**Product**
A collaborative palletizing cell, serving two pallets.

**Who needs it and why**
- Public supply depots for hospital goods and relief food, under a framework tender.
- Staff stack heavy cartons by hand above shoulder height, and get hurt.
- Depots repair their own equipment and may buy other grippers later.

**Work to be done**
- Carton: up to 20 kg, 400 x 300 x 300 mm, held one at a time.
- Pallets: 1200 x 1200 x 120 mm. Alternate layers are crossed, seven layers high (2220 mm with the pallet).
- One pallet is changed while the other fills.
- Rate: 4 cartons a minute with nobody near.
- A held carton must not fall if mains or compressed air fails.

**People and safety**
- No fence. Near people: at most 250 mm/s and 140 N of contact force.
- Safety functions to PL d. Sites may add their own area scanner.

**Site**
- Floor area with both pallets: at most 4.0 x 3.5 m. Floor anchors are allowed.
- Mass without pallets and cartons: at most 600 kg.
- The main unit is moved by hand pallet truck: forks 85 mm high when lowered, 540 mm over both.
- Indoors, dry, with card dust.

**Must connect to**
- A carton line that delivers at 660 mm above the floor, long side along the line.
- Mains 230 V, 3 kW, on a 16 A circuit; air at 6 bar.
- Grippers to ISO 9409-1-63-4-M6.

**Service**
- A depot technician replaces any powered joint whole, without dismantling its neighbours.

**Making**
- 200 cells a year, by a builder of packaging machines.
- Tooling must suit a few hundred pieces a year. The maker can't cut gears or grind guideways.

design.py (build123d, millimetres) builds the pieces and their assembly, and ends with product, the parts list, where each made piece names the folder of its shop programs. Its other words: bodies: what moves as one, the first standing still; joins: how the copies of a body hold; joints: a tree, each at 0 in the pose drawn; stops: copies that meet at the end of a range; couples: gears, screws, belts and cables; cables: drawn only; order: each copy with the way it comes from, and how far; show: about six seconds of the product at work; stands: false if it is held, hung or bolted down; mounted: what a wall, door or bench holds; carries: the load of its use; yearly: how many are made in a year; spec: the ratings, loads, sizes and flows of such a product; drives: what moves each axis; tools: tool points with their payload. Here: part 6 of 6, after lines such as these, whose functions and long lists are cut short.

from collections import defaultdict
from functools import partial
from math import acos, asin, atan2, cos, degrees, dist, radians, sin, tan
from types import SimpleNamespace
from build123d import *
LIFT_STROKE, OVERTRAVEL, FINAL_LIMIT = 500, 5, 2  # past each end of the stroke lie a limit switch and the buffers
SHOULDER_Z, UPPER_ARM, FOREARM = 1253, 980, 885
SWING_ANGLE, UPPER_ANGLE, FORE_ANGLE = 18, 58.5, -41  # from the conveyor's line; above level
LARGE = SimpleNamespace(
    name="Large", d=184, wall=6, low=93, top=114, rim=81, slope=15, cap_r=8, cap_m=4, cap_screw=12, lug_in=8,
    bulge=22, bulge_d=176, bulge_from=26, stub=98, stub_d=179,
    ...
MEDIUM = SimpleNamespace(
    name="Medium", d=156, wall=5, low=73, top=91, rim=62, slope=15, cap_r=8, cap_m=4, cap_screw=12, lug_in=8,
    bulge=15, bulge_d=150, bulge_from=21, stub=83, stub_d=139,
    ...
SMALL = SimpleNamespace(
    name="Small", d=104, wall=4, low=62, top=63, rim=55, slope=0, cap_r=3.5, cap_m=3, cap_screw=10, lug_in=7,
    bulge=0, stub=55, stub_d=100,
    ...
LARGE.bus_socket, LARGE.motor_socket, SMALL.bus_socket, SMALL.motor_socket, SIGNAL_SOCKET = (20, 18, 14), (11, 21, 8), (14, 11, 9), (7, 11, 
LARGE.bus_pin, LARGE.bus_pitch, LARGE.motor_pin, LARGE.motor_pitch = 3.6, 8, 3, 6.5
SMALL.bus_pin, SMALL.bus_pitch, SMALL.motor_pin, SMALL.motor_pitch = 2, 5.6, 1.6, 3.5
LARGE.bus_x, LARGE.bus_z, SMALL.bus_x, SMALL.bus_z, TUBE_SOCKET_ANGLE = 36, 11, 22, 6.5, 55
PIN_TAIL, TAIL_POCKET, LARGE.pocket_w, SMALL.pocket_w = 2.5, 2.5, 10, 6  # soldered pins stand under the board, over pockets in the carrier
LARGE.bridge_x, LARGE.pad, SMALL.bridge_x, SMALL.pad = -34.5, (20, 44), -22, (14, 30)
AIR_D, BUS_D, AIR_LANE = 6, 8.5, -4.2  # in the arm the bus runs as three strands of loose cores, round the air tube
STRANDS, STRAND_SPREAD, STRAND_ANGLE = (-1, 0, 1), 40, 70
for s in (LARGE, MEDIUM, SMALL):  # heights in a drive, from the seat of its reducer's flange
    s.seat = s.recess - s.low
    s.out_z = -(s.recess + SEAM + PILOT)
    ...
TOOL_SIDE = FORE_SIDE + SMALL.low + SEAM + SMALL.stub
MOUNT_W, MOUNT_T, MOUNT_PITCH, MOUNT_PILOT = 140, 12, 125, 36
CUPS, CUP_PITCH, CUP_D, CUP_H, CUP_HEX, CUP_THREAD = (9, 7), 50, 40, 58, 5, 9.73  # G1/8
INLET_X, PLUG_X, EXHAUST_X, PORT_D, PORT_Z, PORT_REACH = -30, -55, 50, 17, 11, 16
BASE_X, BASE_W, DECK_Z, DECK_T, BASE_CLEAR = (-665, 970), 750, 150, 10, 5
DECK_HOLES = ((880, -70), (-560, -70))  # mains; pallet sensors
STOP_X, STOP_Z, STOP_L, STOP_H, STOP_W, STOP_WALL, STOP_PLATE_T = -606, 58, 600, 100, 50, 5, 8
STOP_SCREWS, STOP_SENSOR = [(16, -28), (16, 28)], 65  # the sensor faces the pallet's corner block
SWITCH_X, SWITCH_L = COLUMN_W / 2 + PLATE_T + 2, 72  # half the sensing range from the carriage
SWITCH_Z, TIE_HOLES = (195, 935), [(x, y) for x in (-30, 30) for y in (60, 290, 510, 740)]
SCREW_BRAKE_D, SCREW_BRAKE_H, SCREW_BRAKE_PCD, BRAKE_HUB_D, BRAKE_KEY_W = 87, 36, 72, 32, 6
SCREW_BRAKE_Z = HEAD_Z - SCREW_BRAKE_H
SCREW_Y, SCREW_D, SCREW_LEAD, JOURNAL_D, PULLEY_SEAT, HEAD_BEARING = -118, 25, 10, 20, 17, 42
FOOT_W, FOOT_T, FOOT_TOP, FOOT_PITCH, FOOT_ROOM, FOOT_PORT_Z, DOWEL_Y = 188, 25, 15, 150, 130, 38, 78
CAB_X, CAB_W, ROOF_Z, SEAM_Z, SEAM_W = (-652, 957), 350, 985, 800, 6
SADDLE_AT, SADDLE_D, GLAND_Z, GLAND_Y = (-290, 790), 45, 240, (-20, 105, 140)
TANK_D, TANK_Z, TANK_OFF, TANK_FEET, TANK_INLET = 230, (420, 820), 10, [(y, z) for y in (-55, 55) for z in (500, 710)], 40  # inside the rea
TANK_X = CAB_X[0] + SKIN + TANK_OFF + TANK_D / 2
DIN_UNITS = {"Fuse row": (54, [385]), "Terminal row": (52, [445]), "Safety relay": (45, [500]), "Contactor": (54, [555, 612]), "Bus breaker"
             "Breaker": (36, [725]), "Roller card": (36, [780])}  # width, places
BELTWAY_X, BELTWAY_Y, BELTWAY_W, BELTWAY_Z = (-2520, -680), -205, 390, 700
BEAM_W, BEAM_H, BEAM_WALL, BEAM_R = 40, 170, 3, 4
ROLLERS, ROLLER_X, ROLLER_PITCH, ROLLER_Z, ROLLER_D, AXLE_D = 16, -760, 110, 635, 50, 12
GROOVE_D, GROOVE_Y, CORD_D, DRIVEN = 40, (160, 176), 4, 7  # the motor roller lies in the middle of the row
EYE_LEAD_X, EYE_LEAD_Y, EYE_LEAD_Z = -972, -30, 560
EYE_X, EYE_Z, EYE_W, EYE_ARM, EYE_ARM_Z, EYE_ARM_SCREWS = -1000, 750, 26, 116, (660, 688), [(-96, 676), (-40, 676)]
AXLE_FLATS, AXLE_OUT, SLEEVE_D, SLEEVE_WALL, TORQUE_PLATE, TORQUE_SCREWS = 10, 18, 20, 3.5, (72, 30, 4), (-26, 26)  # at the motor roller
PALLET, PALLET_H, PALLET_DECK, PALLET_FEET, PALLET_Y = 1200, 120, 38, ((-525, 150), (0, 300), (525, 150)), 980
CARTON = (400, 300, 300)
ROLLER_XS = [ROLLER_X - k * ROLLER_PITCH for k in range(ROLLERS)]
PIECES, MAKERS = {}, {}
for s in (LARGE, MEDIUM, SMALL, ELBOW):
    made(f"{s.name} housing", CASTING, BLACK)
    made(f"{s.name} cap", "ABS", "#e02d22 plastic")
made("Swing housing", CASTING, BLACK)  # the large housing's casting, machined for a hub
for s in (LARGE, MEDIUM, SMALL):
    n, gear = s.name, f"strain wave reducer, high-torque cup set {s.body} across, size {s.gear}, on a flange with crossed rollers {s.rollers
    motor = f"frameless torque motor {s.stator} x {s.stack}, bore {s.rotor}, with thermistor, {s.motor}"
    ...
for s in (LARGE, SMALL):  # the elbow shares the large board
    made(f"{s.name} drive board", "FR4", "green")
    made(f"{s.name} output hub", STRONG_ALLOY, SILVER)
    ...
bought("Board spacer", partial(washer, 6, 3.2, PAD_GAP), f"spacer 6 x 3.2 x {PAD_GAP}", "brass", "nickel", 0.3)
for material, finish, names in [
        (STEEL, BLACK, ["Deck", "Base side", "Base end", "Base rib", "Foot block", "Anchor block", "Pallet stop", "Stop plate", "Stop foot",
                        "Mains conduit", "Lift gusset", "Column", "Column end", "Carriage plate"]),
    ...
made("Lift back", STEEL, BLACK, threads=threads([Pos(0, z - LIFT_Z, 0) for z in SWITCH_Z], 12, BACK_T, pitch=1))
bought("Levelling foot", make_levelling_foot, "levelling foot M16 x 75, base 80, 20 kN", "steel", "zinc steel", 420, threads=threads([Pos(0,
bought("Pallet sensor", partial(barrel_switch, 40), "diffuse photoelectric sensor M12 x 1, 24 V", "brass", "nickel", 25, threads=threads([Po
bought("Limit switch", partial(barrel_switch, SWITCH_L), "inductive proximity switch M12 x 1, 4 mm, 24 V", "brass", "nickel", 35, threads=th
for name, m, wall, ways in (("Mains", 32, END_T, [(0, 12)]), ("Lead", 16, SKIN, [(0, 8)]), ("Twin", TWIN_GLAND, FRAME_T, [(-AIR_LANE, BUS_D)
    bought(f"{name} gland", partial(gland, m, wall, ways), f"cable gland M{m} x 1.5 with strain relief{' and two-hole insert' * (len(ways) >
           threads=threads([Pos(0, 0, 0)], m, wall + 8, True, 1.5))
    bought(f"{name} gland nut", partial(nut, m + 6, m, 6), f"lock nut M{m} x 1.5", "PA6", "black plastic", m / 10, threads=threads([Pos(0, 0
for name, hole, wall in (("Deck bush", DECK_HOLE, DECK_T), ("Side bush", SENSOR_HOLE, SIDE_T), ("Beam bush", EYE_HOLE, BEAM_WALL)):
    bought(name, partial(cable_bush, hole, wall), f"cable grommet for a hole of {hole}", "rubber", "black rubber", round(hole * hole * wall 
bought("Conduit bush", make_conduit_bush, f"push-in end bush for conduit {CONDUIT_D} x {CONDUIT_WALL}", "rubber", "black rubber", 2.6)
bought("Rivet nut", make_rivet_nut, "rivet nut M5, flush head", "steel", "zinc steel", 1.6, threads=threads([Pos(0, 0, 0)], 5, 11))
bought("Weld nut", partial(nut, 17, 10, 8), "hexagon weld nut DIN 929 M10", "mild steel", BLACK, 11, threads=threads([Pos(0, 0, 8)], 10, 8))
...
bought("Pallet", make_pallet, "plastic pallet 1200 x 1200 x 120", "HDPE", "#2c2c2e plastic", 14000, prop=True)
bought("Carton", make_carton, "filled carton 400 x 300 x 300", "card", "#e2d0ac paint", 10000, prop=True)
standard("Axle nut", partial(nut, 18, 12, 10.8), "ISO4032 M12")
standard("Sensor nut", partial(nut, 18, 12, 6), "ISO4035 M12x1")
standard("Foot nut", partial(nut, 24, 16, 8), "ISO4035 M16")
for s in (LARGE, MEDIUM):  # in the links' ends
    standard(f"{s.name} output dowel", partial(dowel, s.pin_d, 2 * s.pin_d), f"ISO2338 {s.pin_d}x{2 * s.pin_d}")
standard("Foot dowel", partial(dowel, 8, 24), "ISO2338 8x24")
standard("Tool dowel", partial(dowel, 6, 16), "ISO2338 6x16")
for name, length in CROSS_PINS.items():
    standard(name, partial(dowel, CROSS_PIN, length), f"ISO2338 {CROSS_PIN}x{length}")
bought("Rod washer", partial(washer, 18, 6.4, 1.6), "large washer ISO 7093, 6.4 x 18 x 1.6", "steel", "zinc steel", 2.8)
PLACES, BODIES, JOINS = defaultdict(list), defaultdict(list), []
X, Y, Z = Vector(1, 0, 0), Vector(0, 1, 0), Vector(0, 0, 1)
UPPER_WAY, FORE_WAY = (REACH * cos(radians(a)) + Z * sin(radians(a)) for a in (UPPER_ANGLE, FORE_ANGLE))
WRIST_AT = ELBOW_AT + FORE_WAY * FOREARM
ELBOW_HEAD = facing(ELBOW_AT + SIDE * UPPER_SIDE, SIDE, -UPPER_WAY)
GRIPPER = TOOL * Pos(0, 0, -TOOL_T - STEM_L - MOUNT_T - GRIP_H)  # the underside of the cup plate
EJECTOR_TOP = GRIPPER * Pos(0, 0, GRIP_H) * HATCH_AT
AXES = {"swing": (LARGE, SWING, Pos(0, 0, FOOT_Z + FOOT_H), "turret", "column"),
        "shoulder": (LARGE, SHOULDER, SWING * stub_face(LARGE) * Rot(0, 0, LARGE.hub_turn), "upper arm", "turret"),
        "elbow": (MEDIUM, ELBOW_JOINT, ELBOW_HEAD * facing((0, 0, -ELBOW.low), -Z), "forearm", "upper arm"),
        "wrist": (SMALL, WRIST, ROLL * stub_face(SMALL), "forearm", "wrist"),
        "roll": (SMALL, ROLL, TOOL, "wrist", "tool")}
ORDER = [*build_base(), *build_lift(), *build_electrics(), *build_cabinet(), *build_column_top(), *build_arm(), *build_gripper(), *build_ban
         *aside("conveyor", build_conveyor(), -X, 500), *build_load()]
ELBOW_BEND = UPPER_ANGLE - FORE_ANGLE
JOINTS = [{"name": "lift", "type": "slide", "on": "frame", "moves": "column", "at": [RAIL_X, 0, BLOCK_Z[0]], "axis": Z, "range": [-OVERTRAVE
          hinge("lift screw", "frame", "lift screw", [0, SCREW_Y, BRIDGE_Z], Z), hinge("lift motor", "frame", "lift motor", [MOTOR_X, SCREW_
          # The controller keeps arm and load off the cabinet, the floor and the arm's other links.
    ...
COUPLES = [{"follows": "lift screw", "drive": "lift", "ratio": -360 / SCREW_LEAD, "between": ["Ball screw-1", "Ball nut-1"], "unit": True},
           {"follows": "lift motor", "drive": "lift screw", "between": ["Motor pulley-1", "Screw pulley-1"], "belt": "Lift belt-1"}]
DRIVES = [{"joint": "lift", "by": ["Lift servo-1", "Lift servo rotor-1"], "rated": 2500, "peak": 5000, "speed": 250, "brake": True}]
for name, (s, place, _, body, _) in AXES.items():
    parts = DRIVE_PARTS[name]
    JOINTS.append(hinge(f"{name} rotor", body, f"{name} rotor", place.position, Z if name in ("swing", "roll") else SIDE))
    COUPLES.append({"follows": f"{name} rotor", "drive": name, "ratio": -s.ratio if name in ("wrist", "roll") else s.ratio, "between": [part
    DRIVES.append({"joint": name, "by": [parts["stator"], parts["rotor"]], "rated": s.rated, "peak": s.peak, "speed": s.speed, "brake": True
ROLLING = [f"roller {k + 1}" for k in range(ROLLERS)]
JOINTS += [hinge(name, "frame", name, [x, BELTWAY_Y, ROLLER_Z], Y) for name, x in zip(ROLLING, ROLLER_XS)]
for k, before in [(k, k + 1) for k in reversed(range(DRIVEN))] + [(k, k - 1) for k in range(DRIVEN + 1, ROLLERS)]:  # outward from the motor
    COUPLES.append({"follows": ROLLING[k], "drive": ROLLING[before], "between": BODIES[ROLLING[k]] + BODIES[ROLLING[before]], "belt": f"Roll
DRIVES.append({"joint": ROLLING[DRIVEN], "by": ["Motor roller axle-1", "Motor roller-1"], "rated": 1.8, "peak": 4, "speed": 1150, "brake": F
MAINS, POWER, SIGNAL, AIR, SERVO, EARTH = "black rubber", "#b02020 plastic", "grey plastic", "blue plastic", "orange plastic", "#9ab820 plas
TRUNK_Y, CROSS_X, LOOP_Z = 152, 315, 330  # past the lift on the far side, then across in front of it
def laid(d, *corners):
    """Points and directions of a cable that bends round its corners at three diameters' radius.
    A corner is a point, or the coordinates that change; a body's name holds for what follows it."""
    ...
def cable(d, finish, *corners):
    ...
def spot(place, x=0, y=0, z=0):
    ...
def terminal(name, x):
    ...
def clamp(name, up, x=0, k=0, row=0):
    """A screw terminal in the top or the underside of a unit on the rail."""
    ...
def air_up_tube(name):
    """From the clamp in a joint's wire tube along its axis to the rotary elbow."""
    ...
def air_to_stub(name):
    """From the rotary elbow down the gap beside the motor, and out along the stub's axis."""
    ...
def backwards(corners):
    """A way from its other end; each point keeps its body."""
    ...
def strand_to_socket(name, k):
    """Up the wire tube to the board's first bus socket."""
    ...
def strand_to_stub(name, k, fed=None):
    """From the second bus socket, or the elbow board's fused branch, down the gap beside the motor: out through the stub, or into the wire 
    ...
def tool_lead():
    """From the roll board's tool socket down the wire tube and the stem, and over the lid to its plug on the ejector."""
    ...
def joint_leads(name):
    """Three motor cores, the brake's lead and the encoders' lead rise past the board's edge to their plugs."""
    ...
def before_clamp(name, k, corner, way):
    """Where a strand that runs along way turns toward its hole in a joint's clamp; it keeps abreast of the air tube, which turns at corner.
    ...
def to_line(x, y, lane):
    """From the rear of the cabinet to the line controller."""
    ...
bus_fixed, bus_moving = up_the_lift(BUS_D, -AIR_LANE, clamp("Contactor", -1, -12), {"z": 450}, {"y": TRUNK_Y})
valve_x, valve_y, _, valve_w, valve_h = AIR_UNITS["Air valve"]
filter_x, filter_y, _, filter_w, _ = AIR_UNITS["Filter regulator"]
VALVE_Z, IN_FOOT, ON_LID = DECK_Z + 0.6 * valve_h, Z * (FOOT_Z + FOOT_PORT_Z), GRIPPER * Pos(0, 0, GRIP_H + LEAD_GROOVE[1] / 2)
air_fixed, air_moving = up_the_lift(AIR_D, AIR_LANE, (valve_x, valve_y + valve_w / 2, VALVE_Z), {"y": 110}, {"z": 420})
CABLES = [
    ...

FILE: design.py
    *[cable(4, finish, *start, {"z": z}, {"y": -166}, {"x": x}, {"z": 548}, terminal("Lift amplifier", x)) for finish, start, z, x in (
        *[(SIGNAL, [(SWITCH_X + SWITCH_L, 0, height), {"x": CROSS_X - 20}], z, x) for height, z, x in zip(SWITCH_Z, (500, 512), (731, 735))],
        (POWER, [(SCREW_BRAKE_D / 2, SCREW_Y, SCREW_BRAKE_Z + 10), {"x": 60}, {"y": -142}, {"x": 200}], 524, 739))],
    *[cable(4, SIGNAL, (STOP_X - 40, side * (BASE_W / 2 + STOP_PLATE_T + STOP_SENSOR), STOP_Z), {"x": STOP_X - 56}, {"y": side * 424}, {"x": STOP_X - STOP_W / 2, "y": side * 400}, {"y": side * 200},
            {"x": DECK_HOLES[1][0], "y": DECK_HOLES[1][1] + 2.5 * side}, {"z": 330}, {"x": -400}, *to_line(426 + 6 * side, -115, 9 + side)) for side in (-1, 1)],
    cable(4, SIGNAL, (EYE_X + 7, BELTWAY_Y - BELTWAY_W / 2 + EYE_LEAD_Y, EYE_Z - 10), {"x": EYE_LEAD_X}, {"z": EYE_LEAD_Z}, {"y": -60}, {"z": 480}, {"x": -720, "y": GLAND_Y[0]}, {"z": GLAND_Z}, {"x": -610},
          {"z": 345}, {"x": -400}, *to_line(408, -115, 12)),
    cable(7, SIGNAL, (ROLLER_XS[DRIVEN], BELTWAY_Y + BELTWAY_W / 2 + BEAM_W + AXLE_OUT, ROLLER_Z), {"y": 75}, {"z": 500}, {"y": -30}, {"x": ROLLER_X}, {"y": GLAND_Y[1]}, {"z": GLAND_Z}, {"x": -610},
          {"z": 330}, {"x": -400}, {"y": TRUNK_Y, "z": 263}, {"x": DIN_UNITS["Roller card"][1][0]}, {"y": 83, "z": 420}, clamp("Roller card", -1)),
    cable(4, SIGNAL, (filter_x + 25, filter_y, GLAND_Z), {"x": -400}, *to_line(396, -130, 5)),
    cable(4, SIGNAL, (valve_x + 35, valve_y, VALVE_Z), {"x": -380}, *to_line(385, -115, 3)),
    cable(8, AIR, (CAB_X[0] - 18, GLAND_Y[2], GLAND_Z), {"x": filter_x}, {"y": filter_y + filter_w / 2}),
    cable(8, AIR, (filter_x, filter_y - filter_w / 2, GLAND_Z), {"y": 0}, {"x": TANK_X + TANK_INLET, "z": 300}, {"z": TANK_Z[0] - 25}),
    cable(8, AIR, (TANK_X, 0, TANK_Z[1] + 25), {"z": TANK_Z[1] + 55}, {"x": TANK_X + TANK_D / 2 + 25}, {"z": VALVE_Z}, {"x": valve_x}, {"y": valve_y - valve_w / 2}),
    {"d": AIR_D, "finish": AIR, "through": air_fixed + laid(AIR_D, *air_moving, IN_FOOT, *air_up_tube("swing"))},
    cable(AIR_D, AIR, *air_to_stub("swing"), *air_up_tube("shoulder")),
    cable(AIR_D, AIR, *air_to_stub("shoulder"), ELBOW_HEAD.position, *air_up_tube("elbow")),
    cable(AIR_D, AIR, *air_to_stub("elbow"), *backwards(air_to_stub("wrist"))),
    cable(AIR_D, AIR, *air_to_stub("roll"), *air_up_tube("wrist")),
    cable(AIR_D, AIR, *backwards(air_up_tube("roll")), spot(ON_LID), spot(ON_LID, -MOUNT_W / 2 - 15), spot(EJECTOR_TOP, INLET_X, 40, PORT_Z), spot(EJECTOR_TOP, INLET_X, PORT_REACH, PORT_Z)),
    {"d": BUS_D, "finish": MAINS, "through": bus_fixed + laid(BUS_D, *bus_moving)},
    *[strand for k in STRANDS for strand in (
        cable(LARGE.strand, MAINS, "column", IN_FOOT + (-FOOT_ROOM / 2 + 10, -AIR_LANE, 0), before_clamp("swing", k, IN_FOOT, X), *strand_to_socket("swing", k)),
        cable(LARGE.strand, MAINS, *strand_to_stub("swing", k, "shoulder"), *strand_to_socket("shoulder", k)),
        cable(MEDIUM.strand, MAINS, *strand_to_stub("shoulder", k), before_clamp("elbow", k, ELBOW_HEAD.position, UPPER_WAY), *strand_to_socket("elbow", k)),
        cable(SMALL.strand, MAINS, *strand_to_stub("elbow", -k), *backwards(strand_to_stub("wrist", k))),
        cable(SMALL.strand, MAINS, *strand_to_stub("roll", k, "wrist"), *strand_to_socket("wrist", k)))],
    cable(SMALL.strand, MAINS, *tool_lead()),
    *[lead for name in AXES for lead in joint_leads(name)]]


# ---------------------------------------------------------------- at work
def pose(x, y, z, turned):
    """The joint values that bring the held carton's underside to x, y, z, with the lift down."""
    out = (x * x + y * y - TOOL_SIDE ** 2) ** 0.5
    swing = (degrees(atan2(y, x) + atan2(TOOL_SIDE, out)) - SWING_ANGLE) % 360 - 180
    rise = z + CARTON[2] + CUP_H + WRIST_AT.Z - GRIPPER.position.Z - SHOULDER_Z
    span, slope = dist((0, 0), (out, rise)), degrees(atan2(rise, out))
    upper = slope + degrees(acos((span ** 2 + UPPER_ARM ** 2 - FOREARM ** 2) / (2 * span * UPPER_ARM)))
    fore = slope - degrees(acos((span ** 2 + FOREARM ** 2 - UPPER_ARM ** 2) / (2 * span * FOREARM)))
    angles = {"swing": swing, "shoulder": upper - UPPER_ANGLE, "elbow": fore - upper + ELBOW_BEND, "wrist": FORE_ANGLE - fore, "roll": turned - swing}
    return {name: round(angle, 3) for name, angle in angles.items()}


GAP = pose(CARTON[1] / 2, -CARTON[0] - PALLET_Y, PALLET_H + CARTON[2] + 0.5, -90)
SHOW = [{"move": {"lift": 360}, "seconds": 2.2}, {"move": GAP | {ROLLING[DRIVEN]: 1440}, "seconds": 2.2}, {"move": {"lift": 0}, "seconds": 2.2}]

def copies(piece):
    shape = MAKERS[piece]()
    return [place * shape for place in PLACES[piece]]


if __name__ == "__main__":
    assembly = Compound(children=[
        *copies("Deck"),  # Deck
        *copies("Base side"),  # Base side
        *copies("Base rib"),  # Base rib
        *copies("Base end"),  # Base end
        *copies("Foot block"),  # Foot block
        *copies("Mains conduit"),  # Mains conduit
        *copies("Weld nut"),  # Weld nut
        *copies("Foot nut"),  # Foot nut
        *copies("Levelling foot"),  # Levelling foot
        *copies("Anchor block"),  # Anchor block
        *copies("Anchor bracket"),  # Anchor bracket
        *copies("Cap screw M10x25"),  # Cap screw M10x25
        *copies("Deck bush"),  # Deck bush
        *copies("Conduit bush"),  # Conduit bush
        *copies("Side bush"),  # Side bush
        *copies("Mains gland"),  # Mains gland
        *copies("Mains gland nut"),  # Mains gland nut
        *copies("Stop plate"),  # Stop plate
        *copies("Pallet stop"),  # Pallet stop
        *copies("Stop foot"),  # Stop foot
        *copies("Pallet sensor"),  # Pallet sensor
        *copies("Sensor nut"),  # Sensor nut
        *copies("Lift foot"),  # Lift foot
        *copies("Lift back"),  # Lift back
        *copies("Lift gusset"),  # Lift gusset
        *copies("Foot dowel"),  # Foot dowel
        *copies("Cap screw M8x25"),  # Cap screw M8x25
        *copies("Cap screw M8x20"),  # Cap screw M8x20
        *copies("Guide rail"),  # Guide rail
        *copies("Limit switch"),  # Limit switch
        *copies("Buffer"),  # Buffer
        *copies("Screw support sleeve"),  # Screw support sleeve
        *copies("Bridge post"),  # Bridge post
        *copies("Bearing bridge"),  # Bearing bridge
        *copies("Cap screw M8x90"),  # Cap screw M8x90
        *copies("Screw support"),  # Screw support
        *copies("Cap screw M6x25"),  # Cap screw M6x25
        *copies("Column"),  # Column
        *copies("Carriage plate"),  # Carriage plate
        *copies("Nut shelf"),  # Nut shelf
        *copies("Column end"),  # Column end
        *copies("Guide block"),  # Guide block
        *copies("Ball screw"),  # Ball screw
        *copies("Cap screw M8x30"),  # Cap screw M8x30
        *copies("Ball nut"),  # Ball nut
        *copies("Brake key"),  # Brake key
        *copies("Lift head"),  # Lift head
        *copies("Head bearing outer ring"),  # Head bearing outer ring
        *copies("Head bearing inner ring"),  # Head bearing inner ring
        *copies("Screw brake"),  # Screw brake
        *copies("Screw brake disc"),  # Screw brake disc
        *copies("Cap screw M4x45"),  # Cap screw M4x45
        *copies("Pulley key"),  # Pulley key
        *copies("Screw pulley"),  # Screw pulley
        *copies("Set screw M5x6"),  # Set screw M5x6
        *copies("Motor post"),  # Motor post
        *copies("Motor plate"),  # Motor plate
        *copies("Lift servo"),  # Lift servo
        *copies("Lift servo rotor"),  # Lift servo rotor
        *copies("Cap screw M5x20"),  # Cap screw M5x20
        *copies("Motor pulley"),  # Motor pulley
        *copies("Lift belt"),  # Lift belt
        *copies("Cap screw M8x60"),  # Cap screw M8x60
        *copies("Earth stud"),  # Earth stud
        *copies("Mounting plate"),  # Mounting plate
        *copies("Cap screw M8x16"),  # Cap screw M8x16
        *copies("Arm controller"),  # Arm controller
        *copies("Cap screw M4x6"),  # Cap screw M4x6
        *copies("Line controller"),  # Line controller
        *copies("Arm supply"),  # Arm supply
        *copies("Lift amplifier"),  # Lift amplifier
        *copies("Braking shunt"),  # Braking shunt
        *copies("Control supply"),  # Control supply
        *copies("Mains filter"),  # Mains filter
        *copies("DIN rail"),  # DIN rail
        *copies("Fuse row"),  # Fuse row
        *copies("Terminal row"),  # Terminal row
        *copies("Safety relay"),  # Safety relay
        *copies("Contactor"),  # Contactor
        *copies("Bus breaker"),  # Bus breaker
        *copies("Breaker"),  # Breaker
        *copies("Roller card"),  # Roller card
        *copies("Filter regulator"),  # Filter regulator
        *copies("Cap screw M5x12"),  # Cap screw M5x12
        *copies("Air valve"),  # Air valve
        *copies("Console hood"),  # Console hood
        *copies("Rear hood"),  # Rear hood
        *copies("Side frame"),  # Side frame
        *copies("Console header"),  # Console header
        *copies("Rear header"),  # Rear header
        *copies("Sill"),  # Sill
        *copies("Bonding stud"),  # Bonding stud
        *copies("Rivet nut"),  # Rivet nut
        *copies("Console seal"),  # Console seal
        *copies("Rear seal"),  # Rear seal
        *copies("Corner seal"),  # Corner seal
        *copies("Fan grille"),  # Fan grille
        *copies("Cabinet fan"),  # Cabinet fan
        *copies("Cap screw M4x8"),  # Cap screw M4x8
        *copies("Outlet grille"),  # Outlet grille
        *copies("Cable saddle"),  # Cable saddle
        *copies("Touchscreen"),  # Touchscreen
        *copies("Screen gasket"),  # Screen gasket
        *copies("Screen glass"),  # Screen glass
        *copies("Gland strip"),  # Gland strip
        *copies("Twin gland"),  # Twin gland
        *copies("Twin gland nut"),  # Twin gland nut
        *copies("Guard socket"),  # Guard socket
        *copies("Lead gland nut"),  # Lead gland nut
        *copies("Lead gland"),  # Lead gland
        *copies("Green button"),  # Green button
        *copies("Contact block"),  # Contact block
        *copies("Red button"),  # Red button
        *copies("Yellow button"),  # Yellow button
        *copies("Stop collar"),  # Stop collar
        *copies("Stop mushroom"),  # Stop mushroom
        *copies("Lamp base"),  # Lamp base
        *copies("Lamp dome"),  # Lamp dome
        *copies("Isolator plate"),  # Isolator plate
        *copies("Isolator knob"),  # Isolator knob
        *copies("Isolator body"),  # Isolator body
        *copies("Key switch"),  # Key switch
        *copies("Air receiver"),  # Air receiver
        *copies("Cap screw M6x12"),  # Cap screw M6x12
        *copies("Cap screw M8x12"),  # Cap screw M8x12
        *copies("Cap screw M6x10"),  # Cap screw M6x10
        *copies("Band top"),  # Band top
        *copies("Column wiper"),  # Column wiper
        *copies("Top plate"),  # Top plate
        *copies("Cable duct"),  # Cable duct
        *copies("Duct back"),  # Duct back
        *copies("Column cap"),  # Column cap
        *copies("Button screw M6x20"),  # Button screw M6x20
        *copies("Cap screw M12x45"),  # Cap screw M12x45
        *copies("Cable hood"),  # Cable hood
        *copies("Button screw M4x12"),  # Button screw M4x12
        *copies("Hood lid"),  # Hood lid
        *copies("Button screw M3x6"),  # Button screw M3x6
        *copies("Large drive board"),  # Large drive board
        *copies("Large bus socket"),  # Large bus socket
        *copies("Large motor socket"),  # Large motor socket
        *copies("Signal socket"),  # Signal socket
        *copies("Small bus socket"),  # Small bus socket
        *copies("Large reducer"),  # Large reducer
        *copies("Large motor casing"),  # Large motor casing
        *copies("Large stator"),  # Large stator
        *copies("Large windings"),  # Large windings
        *copies("Large rear flange"),  # Large rear flange
        *copies("Large brake"),  # Large brake
        *copies("Large encoder reader"),  # Large encoder reader
        *copies("Large board carrier"),  # Large board carrier
        *copies("Large reducer input"),  # Large reducer input
        *copies("Large rotor shaft"),  # Large rotor shaft
        *copies("Large rotor"),  # Large rotor
        *copies("Large brake disc"),  # Large brake disc
        *copies("Large motor encoder ring"),  # Large motor encoder ring
        *copies("Large reducer output"),  # Large reducer output
        *copies("Large output encoder ring"),  # Large output encoder ring
        *copies("Large wire tube"),  # Large wire tube
        *copies("Large wave washer"),  # Large wave washer
        *copies("Large bearing outer ring"),  # Large bearing outer ring
        *copies("Large bearing inner ring"),  # Large bearing inner ring
        *copies("Large tube bearing outer ring"),  # Large tube bearing outer ring
        *copies("Large tube bearing inner ring"),  # Large tube bearing inner ring
        *copies("Large front bearing outer ring"),  # Large front bearing outer ring
        *copies("Large front bearing inner ring"),  # Large front bearing inner ring
        *copies("Large shaft seal"),  # Large shaft seal
        *copies("Large cable clamp"),  # Large cable clamp
        *copies("Large board grommet"),  # Large board grommet
        *copies("Tube union"),  # Tube union
        *copies("Swing housing"),  # Swing housing
        *copies("Large seam ring"),  # Large seam ring
        *copies("Large thermal pad"),  # Large thermal pad
        *copies("Large diamond pin"),  # Large diamond pin
        *copies("Large output dowel"),  # Large output dowel
        *copies("Cap screw M4x35"),  # Cap screw M4x35
        *copies("Large heat post"),  # Large heat post
        *copies("Board spacer"),  # Board spacer
        *copies("Cap screw M3x25"),  # Cap screw M3x25
        *copies("Cap screw M5x40"),  # Cap screw M5x40
        *copies("Large housing"),  # Large housing
        *copies("Medium reducer"),  # Medium reducer
        *copies("Medium motor casing"),  # Medium motor casing
        *copies("Medium stator"),  # Medium stator
        *copies("Medium windings"),  # Medium windings
        *copies("Medium rear flange"),  # Medium rear flange
        *copies("Medium brake"),  # Medium brake
        *copies("Medium encoder reader"),  # Medium encoder reader
        *copies("Medium board carrier"),  # Medium board carrier
        *copies("Medium reducer input"),  # Medium reducer input
        *copies("Medium rotor shaft"),  # Medium rotor shaft
        *copies("Medium rotor"),  # Medium rotor
        *copies("Medium brake disc"),  # Medium brake disc
        *copies("Medium motor encoder ring"),  # Medium motor encoder ring
        *copies("Medium reducer output"),  # Medium reducer output
        *copies("Medium output encoder ring"),  # Medium output encoder ring
        *copies("Medium wire tube"),  # Medium wire tube
        *copies("Medium wave washer"),  # Medium wave washer
        *copies("Medium bearing outer ring"),  # Medium bearing outer ring
        *copies("Medium bearing inner ring"),  # Medium bearing inner ring
        *copies("Medium tube bearing outer ring"),  # Medium tube bearing outer ring
        *copies("Medium tube bearing inner ring"),  # Medium tube bearing inner ring
        *copies("Medium front bearing outer ring"),  # Medium front bearing outer ring
        *copies("Medium front bearing inner ring"),  # Medium front bearing inner ring
        *copies("Medium shaft seal"),  # Medium shaft seal
        *copies("Medium cable clamp"),  # Medium cable clamp
        *copies("Medium board grommet"),  # Medium board grommet
        *copies("Medium housing"),  # Medium housing
        *copies("Medium seam ring"),  # Medium seam ring
        *copies("Medium diamond pin"),  # Medium diamond pin
        *copies("Medium output dowel"),  # Medium output dowel
        *copies("Cap screw M4x10"),  # Cap screw M4x10
        *copies("Cap screw M4x30"),  # Cap screw M4x30
        *copies("Cap screw M4x20"),  # Cap screw M4x20
        *copies("Medium heat post"),  # Medium heat post
        *copies("Cap screw M5x35"),  # Cap screw M5x35
        *copies("Small drive board"),  # Small drive board
        *copies("Small motor socket"),  # Small motor socket
        *copies("Small reducer"),  # Small reducer
        *copies("Small motor casing"),  # Small motor casing
        *copies("Small stator"),  # Small stator
        *copies("Small windings"),  # Small windings
        *copies("Small rear flange"),  # Small rear flange
        *copies("Small brake"),  # Small brake
        *copies("Small encoder reader"),  # Small encoder reader
        *copies("Small board carrier"),  # Small board carrier
        *copies("Small reducer input"),  # Small reducer input
        *copies("Small rotor shaft"),  # Small rotor shaft
        *copies("Small rotor"),  # Small rotor
        *copies("Small brake disc"),  # Small brake disc
        *copies("Small motor encoder ring"),  # Small motor encoder ring
        *copies("Small reducer output"),  # Small reducer output
        *copies("Small output encoder ring"),  # Small output encoder ring
        *copies("Small wire tube"),  # Small wire tube
        *copies("Small wave washer"),  # Small wave washer
        *copies("Small bearing outer ring"),  # Small bearing outer ring
        *copies("Small bearing inner ring"),  # Small bearing inner ring
        *copies("Small tube bearing outer ring"),  # Small tube bearing outer ring
        *copies("Small tube bearing inner ring"),  # Small tube bearing inner ring
        *copies("Small front bearing outer ring"),  # Small front bearing outer ring
        *copies("Small front bearing inner ring"),  # Small front bearing inner ring
        *copies("Small shaft seal"),  # Small shaft seal
        *copies("Small cable clamp"),  # Small cable clamp
        *copies("Small board grommet"),  # Small board grommet
        *copies("Small housing"),  # Small housing
        *copies("Small seam ring"),  # Small seam ring
        *copies("Small thermal pad"),  # Small thermal pad
        *copies("Small diamond pin"),  # Small diamond pin
        *copies("Cap screw M3x10"),  # Cap screw M3x10
        *copies("Cap screw M3x16"),  # Cap screw M3x16
        *copies("Cap screw M3x20"),  # Cap screw M3x20
        *copies("Large hub dowel"),  # Large hub dowel
        *copies("Small hub dowel"),  # Small hub dowel
        *copies("Large output hub"),  # Large output hub
        *copies("Small output hub"),  # Small output hub
        *copies("Arm foot"),  # Arm foot
        *copies("Countersunk screw M8x45"),  # Countersunk screw M8x45
        *copies("Shoulder adapter"),  # Shoulder adapter
        *copies("Elbow collar"),  # Elbow collar
        *copies("Upper arm tube"),  # Upper arm tube
        *copies("Adapter pin"),  # Adapter pin
        *copies("Plug pin"),  # Plug pin
        *copies("Cap screw M8x50"),  # Cap screw M8x50
        *copies("Elbow housing"),  # Elbow housing
        *copies("Cap screw M6x16"),  # Cap screw M6x16
        *copies("Cap screw M6x20"),  # Cap screw M6x20
        *copies("Forearm root"),  # Forearm root
        *copies("Forearm tip"),  # Forearm tip
        *copies("Forearm tube"),  # Forearm tube
        *copies("Countersunk screw M5x20"),  # Countersunk screw M5x20
        *copies("Tool flange"),  # Tool flange
        *copies("Tool dowel"),  # Tool dowel
        *copies("Elbow cap"),  # Elbow cap
        *copies("Cap screw M4x12"),  # Cap screw M4x12
        *copies("Large cap"),  # Large cap
        *copies("Medium cap"),  # Medium cap
        *copies("Small cap"),  # Small cap
        *copies("Tool stem"),  # Tool stem
        *copies("Stem head"),  # Stem head
        *copies("Gripper mount"),  # Gripper mount
        *copies("Stem pin"),  # Stem pin
        *copies("Short bar"),  # Short bar
        *copies("Corner cleat"),  # Corner cleat
        *copies("Long bar"),  # Long bar
        *copies("Cap screw M4x16"),  # Cap screw M4x16
        *copies("Gripper gasket"),  # Gripper gasket
        *copies("Cup plate"),  # Cup plate
        *copies("Mount post"),  # Mount post
        *copies("Span post"),  # Span post
        *copies("Countersunk screw M4x12"),  # Countersunk screw M4x12
        *copies("Button screw M6x12"),  # Button screw M6x12
        *copies("Gripper lid"),  # Gripper lid
        *copies("Cup fitting"),  # Cup fitting
        *copies("Bellows cup"),  # Bellows cup
        *copies("Ejector"),  # Ejector
        *copies("Ejector gasket"),  # Ejector gasket
        *copies("Ejector hatch"),  # Ejector hatch
        *copies("Air elbow"),  # Air elbow
        *copies("Countersunk screw M4x16"),  # Countersunk screw M4x16
        *copies("Tool plug"),  # Tool plug
        *copies("Band side"),  # Band side
        *copies("Band tab"),  # Band tab
        *copies("Button screw M4x8"),  # Button screw M4x8
        *copies("Console panel"),  # Console panel
        *copies("Rear panel"),  # Rear panel
        *copies("Panel stud"),  # Panel stud
        *copies("Button screw M5x12"),  # Button screw M5x12
        *copies("Far beam"),  # Far beam
        *copies("Near beam"),  # Near beam
        *copies("Beam bush"),  # Beam bush
        *copies("Roller"),  # Roller
        *copies("Roller axle"),  # Roller axle
        *copies("Motor roller"),  # Motor roller
        *copies("Motor roller axle"),  # Motor roller axle
        *copies("Roller cord"),  # Roller cord
        *copies("Tie rod"),  # Tie rod
        *copies("Axle sleeve"),  # Axle sleeve
        *copies("Torque plate"),  # Torque plate
        *copies("Axle nut"),  # Axle nut
        *copies("End stop"),  # End stop
        *copies("Stand leg"),  # Stand leg
        *copies("Stand shoe"),  # Stand shoe
        *copies("Stand tie"),  # Stand tie
        *copies("Splice plate"),  # Splice plate
        *copies("Guide post"),  # Guide post
        *copies("Guide backing"),  # Guide backing
        *copies("Guide rod"),  # Guide rod
        *copies("Countersunk screw M6x20"),  # Countersunk screw M6x20
        *copies("Guide strip"),  # Guide strip
        *copies("Rod washer"),  # Rod washer
        *copies("Star knob"),  # Star knob
        *copies("Eye bracket"),  # Eye bracket
        *copies("Photo eye"),  # Photo eye
        *copies("Cap screw M3x8"),  # Cap screw M3x8
        *copies("Pallet"),  # Pallet
        *copies("Carton"),  # Carton
    ])

product = {
    "name": "Two-pallet cobot palletizer with lift, 20 kg",
    "yearly": 200,
    "pieces": PIECES,
    "bodies": {"frame": BODIES["frame"], **BODIES},
    "joins": JOINS,
    "joints": JOINTS,
    "stops": [{"joint": "lift", "at": -OVERTRAVEL, "between": ["Carriage plate-1", "Buffer-1"]},
              {"joint": "lift", "at": LIFT_STROKE + OVERTRAVEL, "between": ["Carriage plate-1", "Buffer-3"]}],
    "couples": COUPLES,
    "drives": DRIVES,
    "tools": [{"on": "Cup plate-1", "at": GRIPPER.position - Z * CUP_H, "payload_kg": 20}],
    "carries": [{"on": ["Cup plate-1"], "newtons": 200}],
    "cables": CABLES,
    "order": ORDER,
    "show": SHOW,
    "stands": False,
    "mounted": [f"{piece}-{k}" for piece, count in (("Anchor bracket", 4), ("Stand shoe", 4), ("Stop foot", 2)) for k in range(1, count + 1)],
    "spec": {"grams": 460000, "volts": 230, "watts": 3000, "mates": [["Tool flange-1", "PCD 63"]]},
}
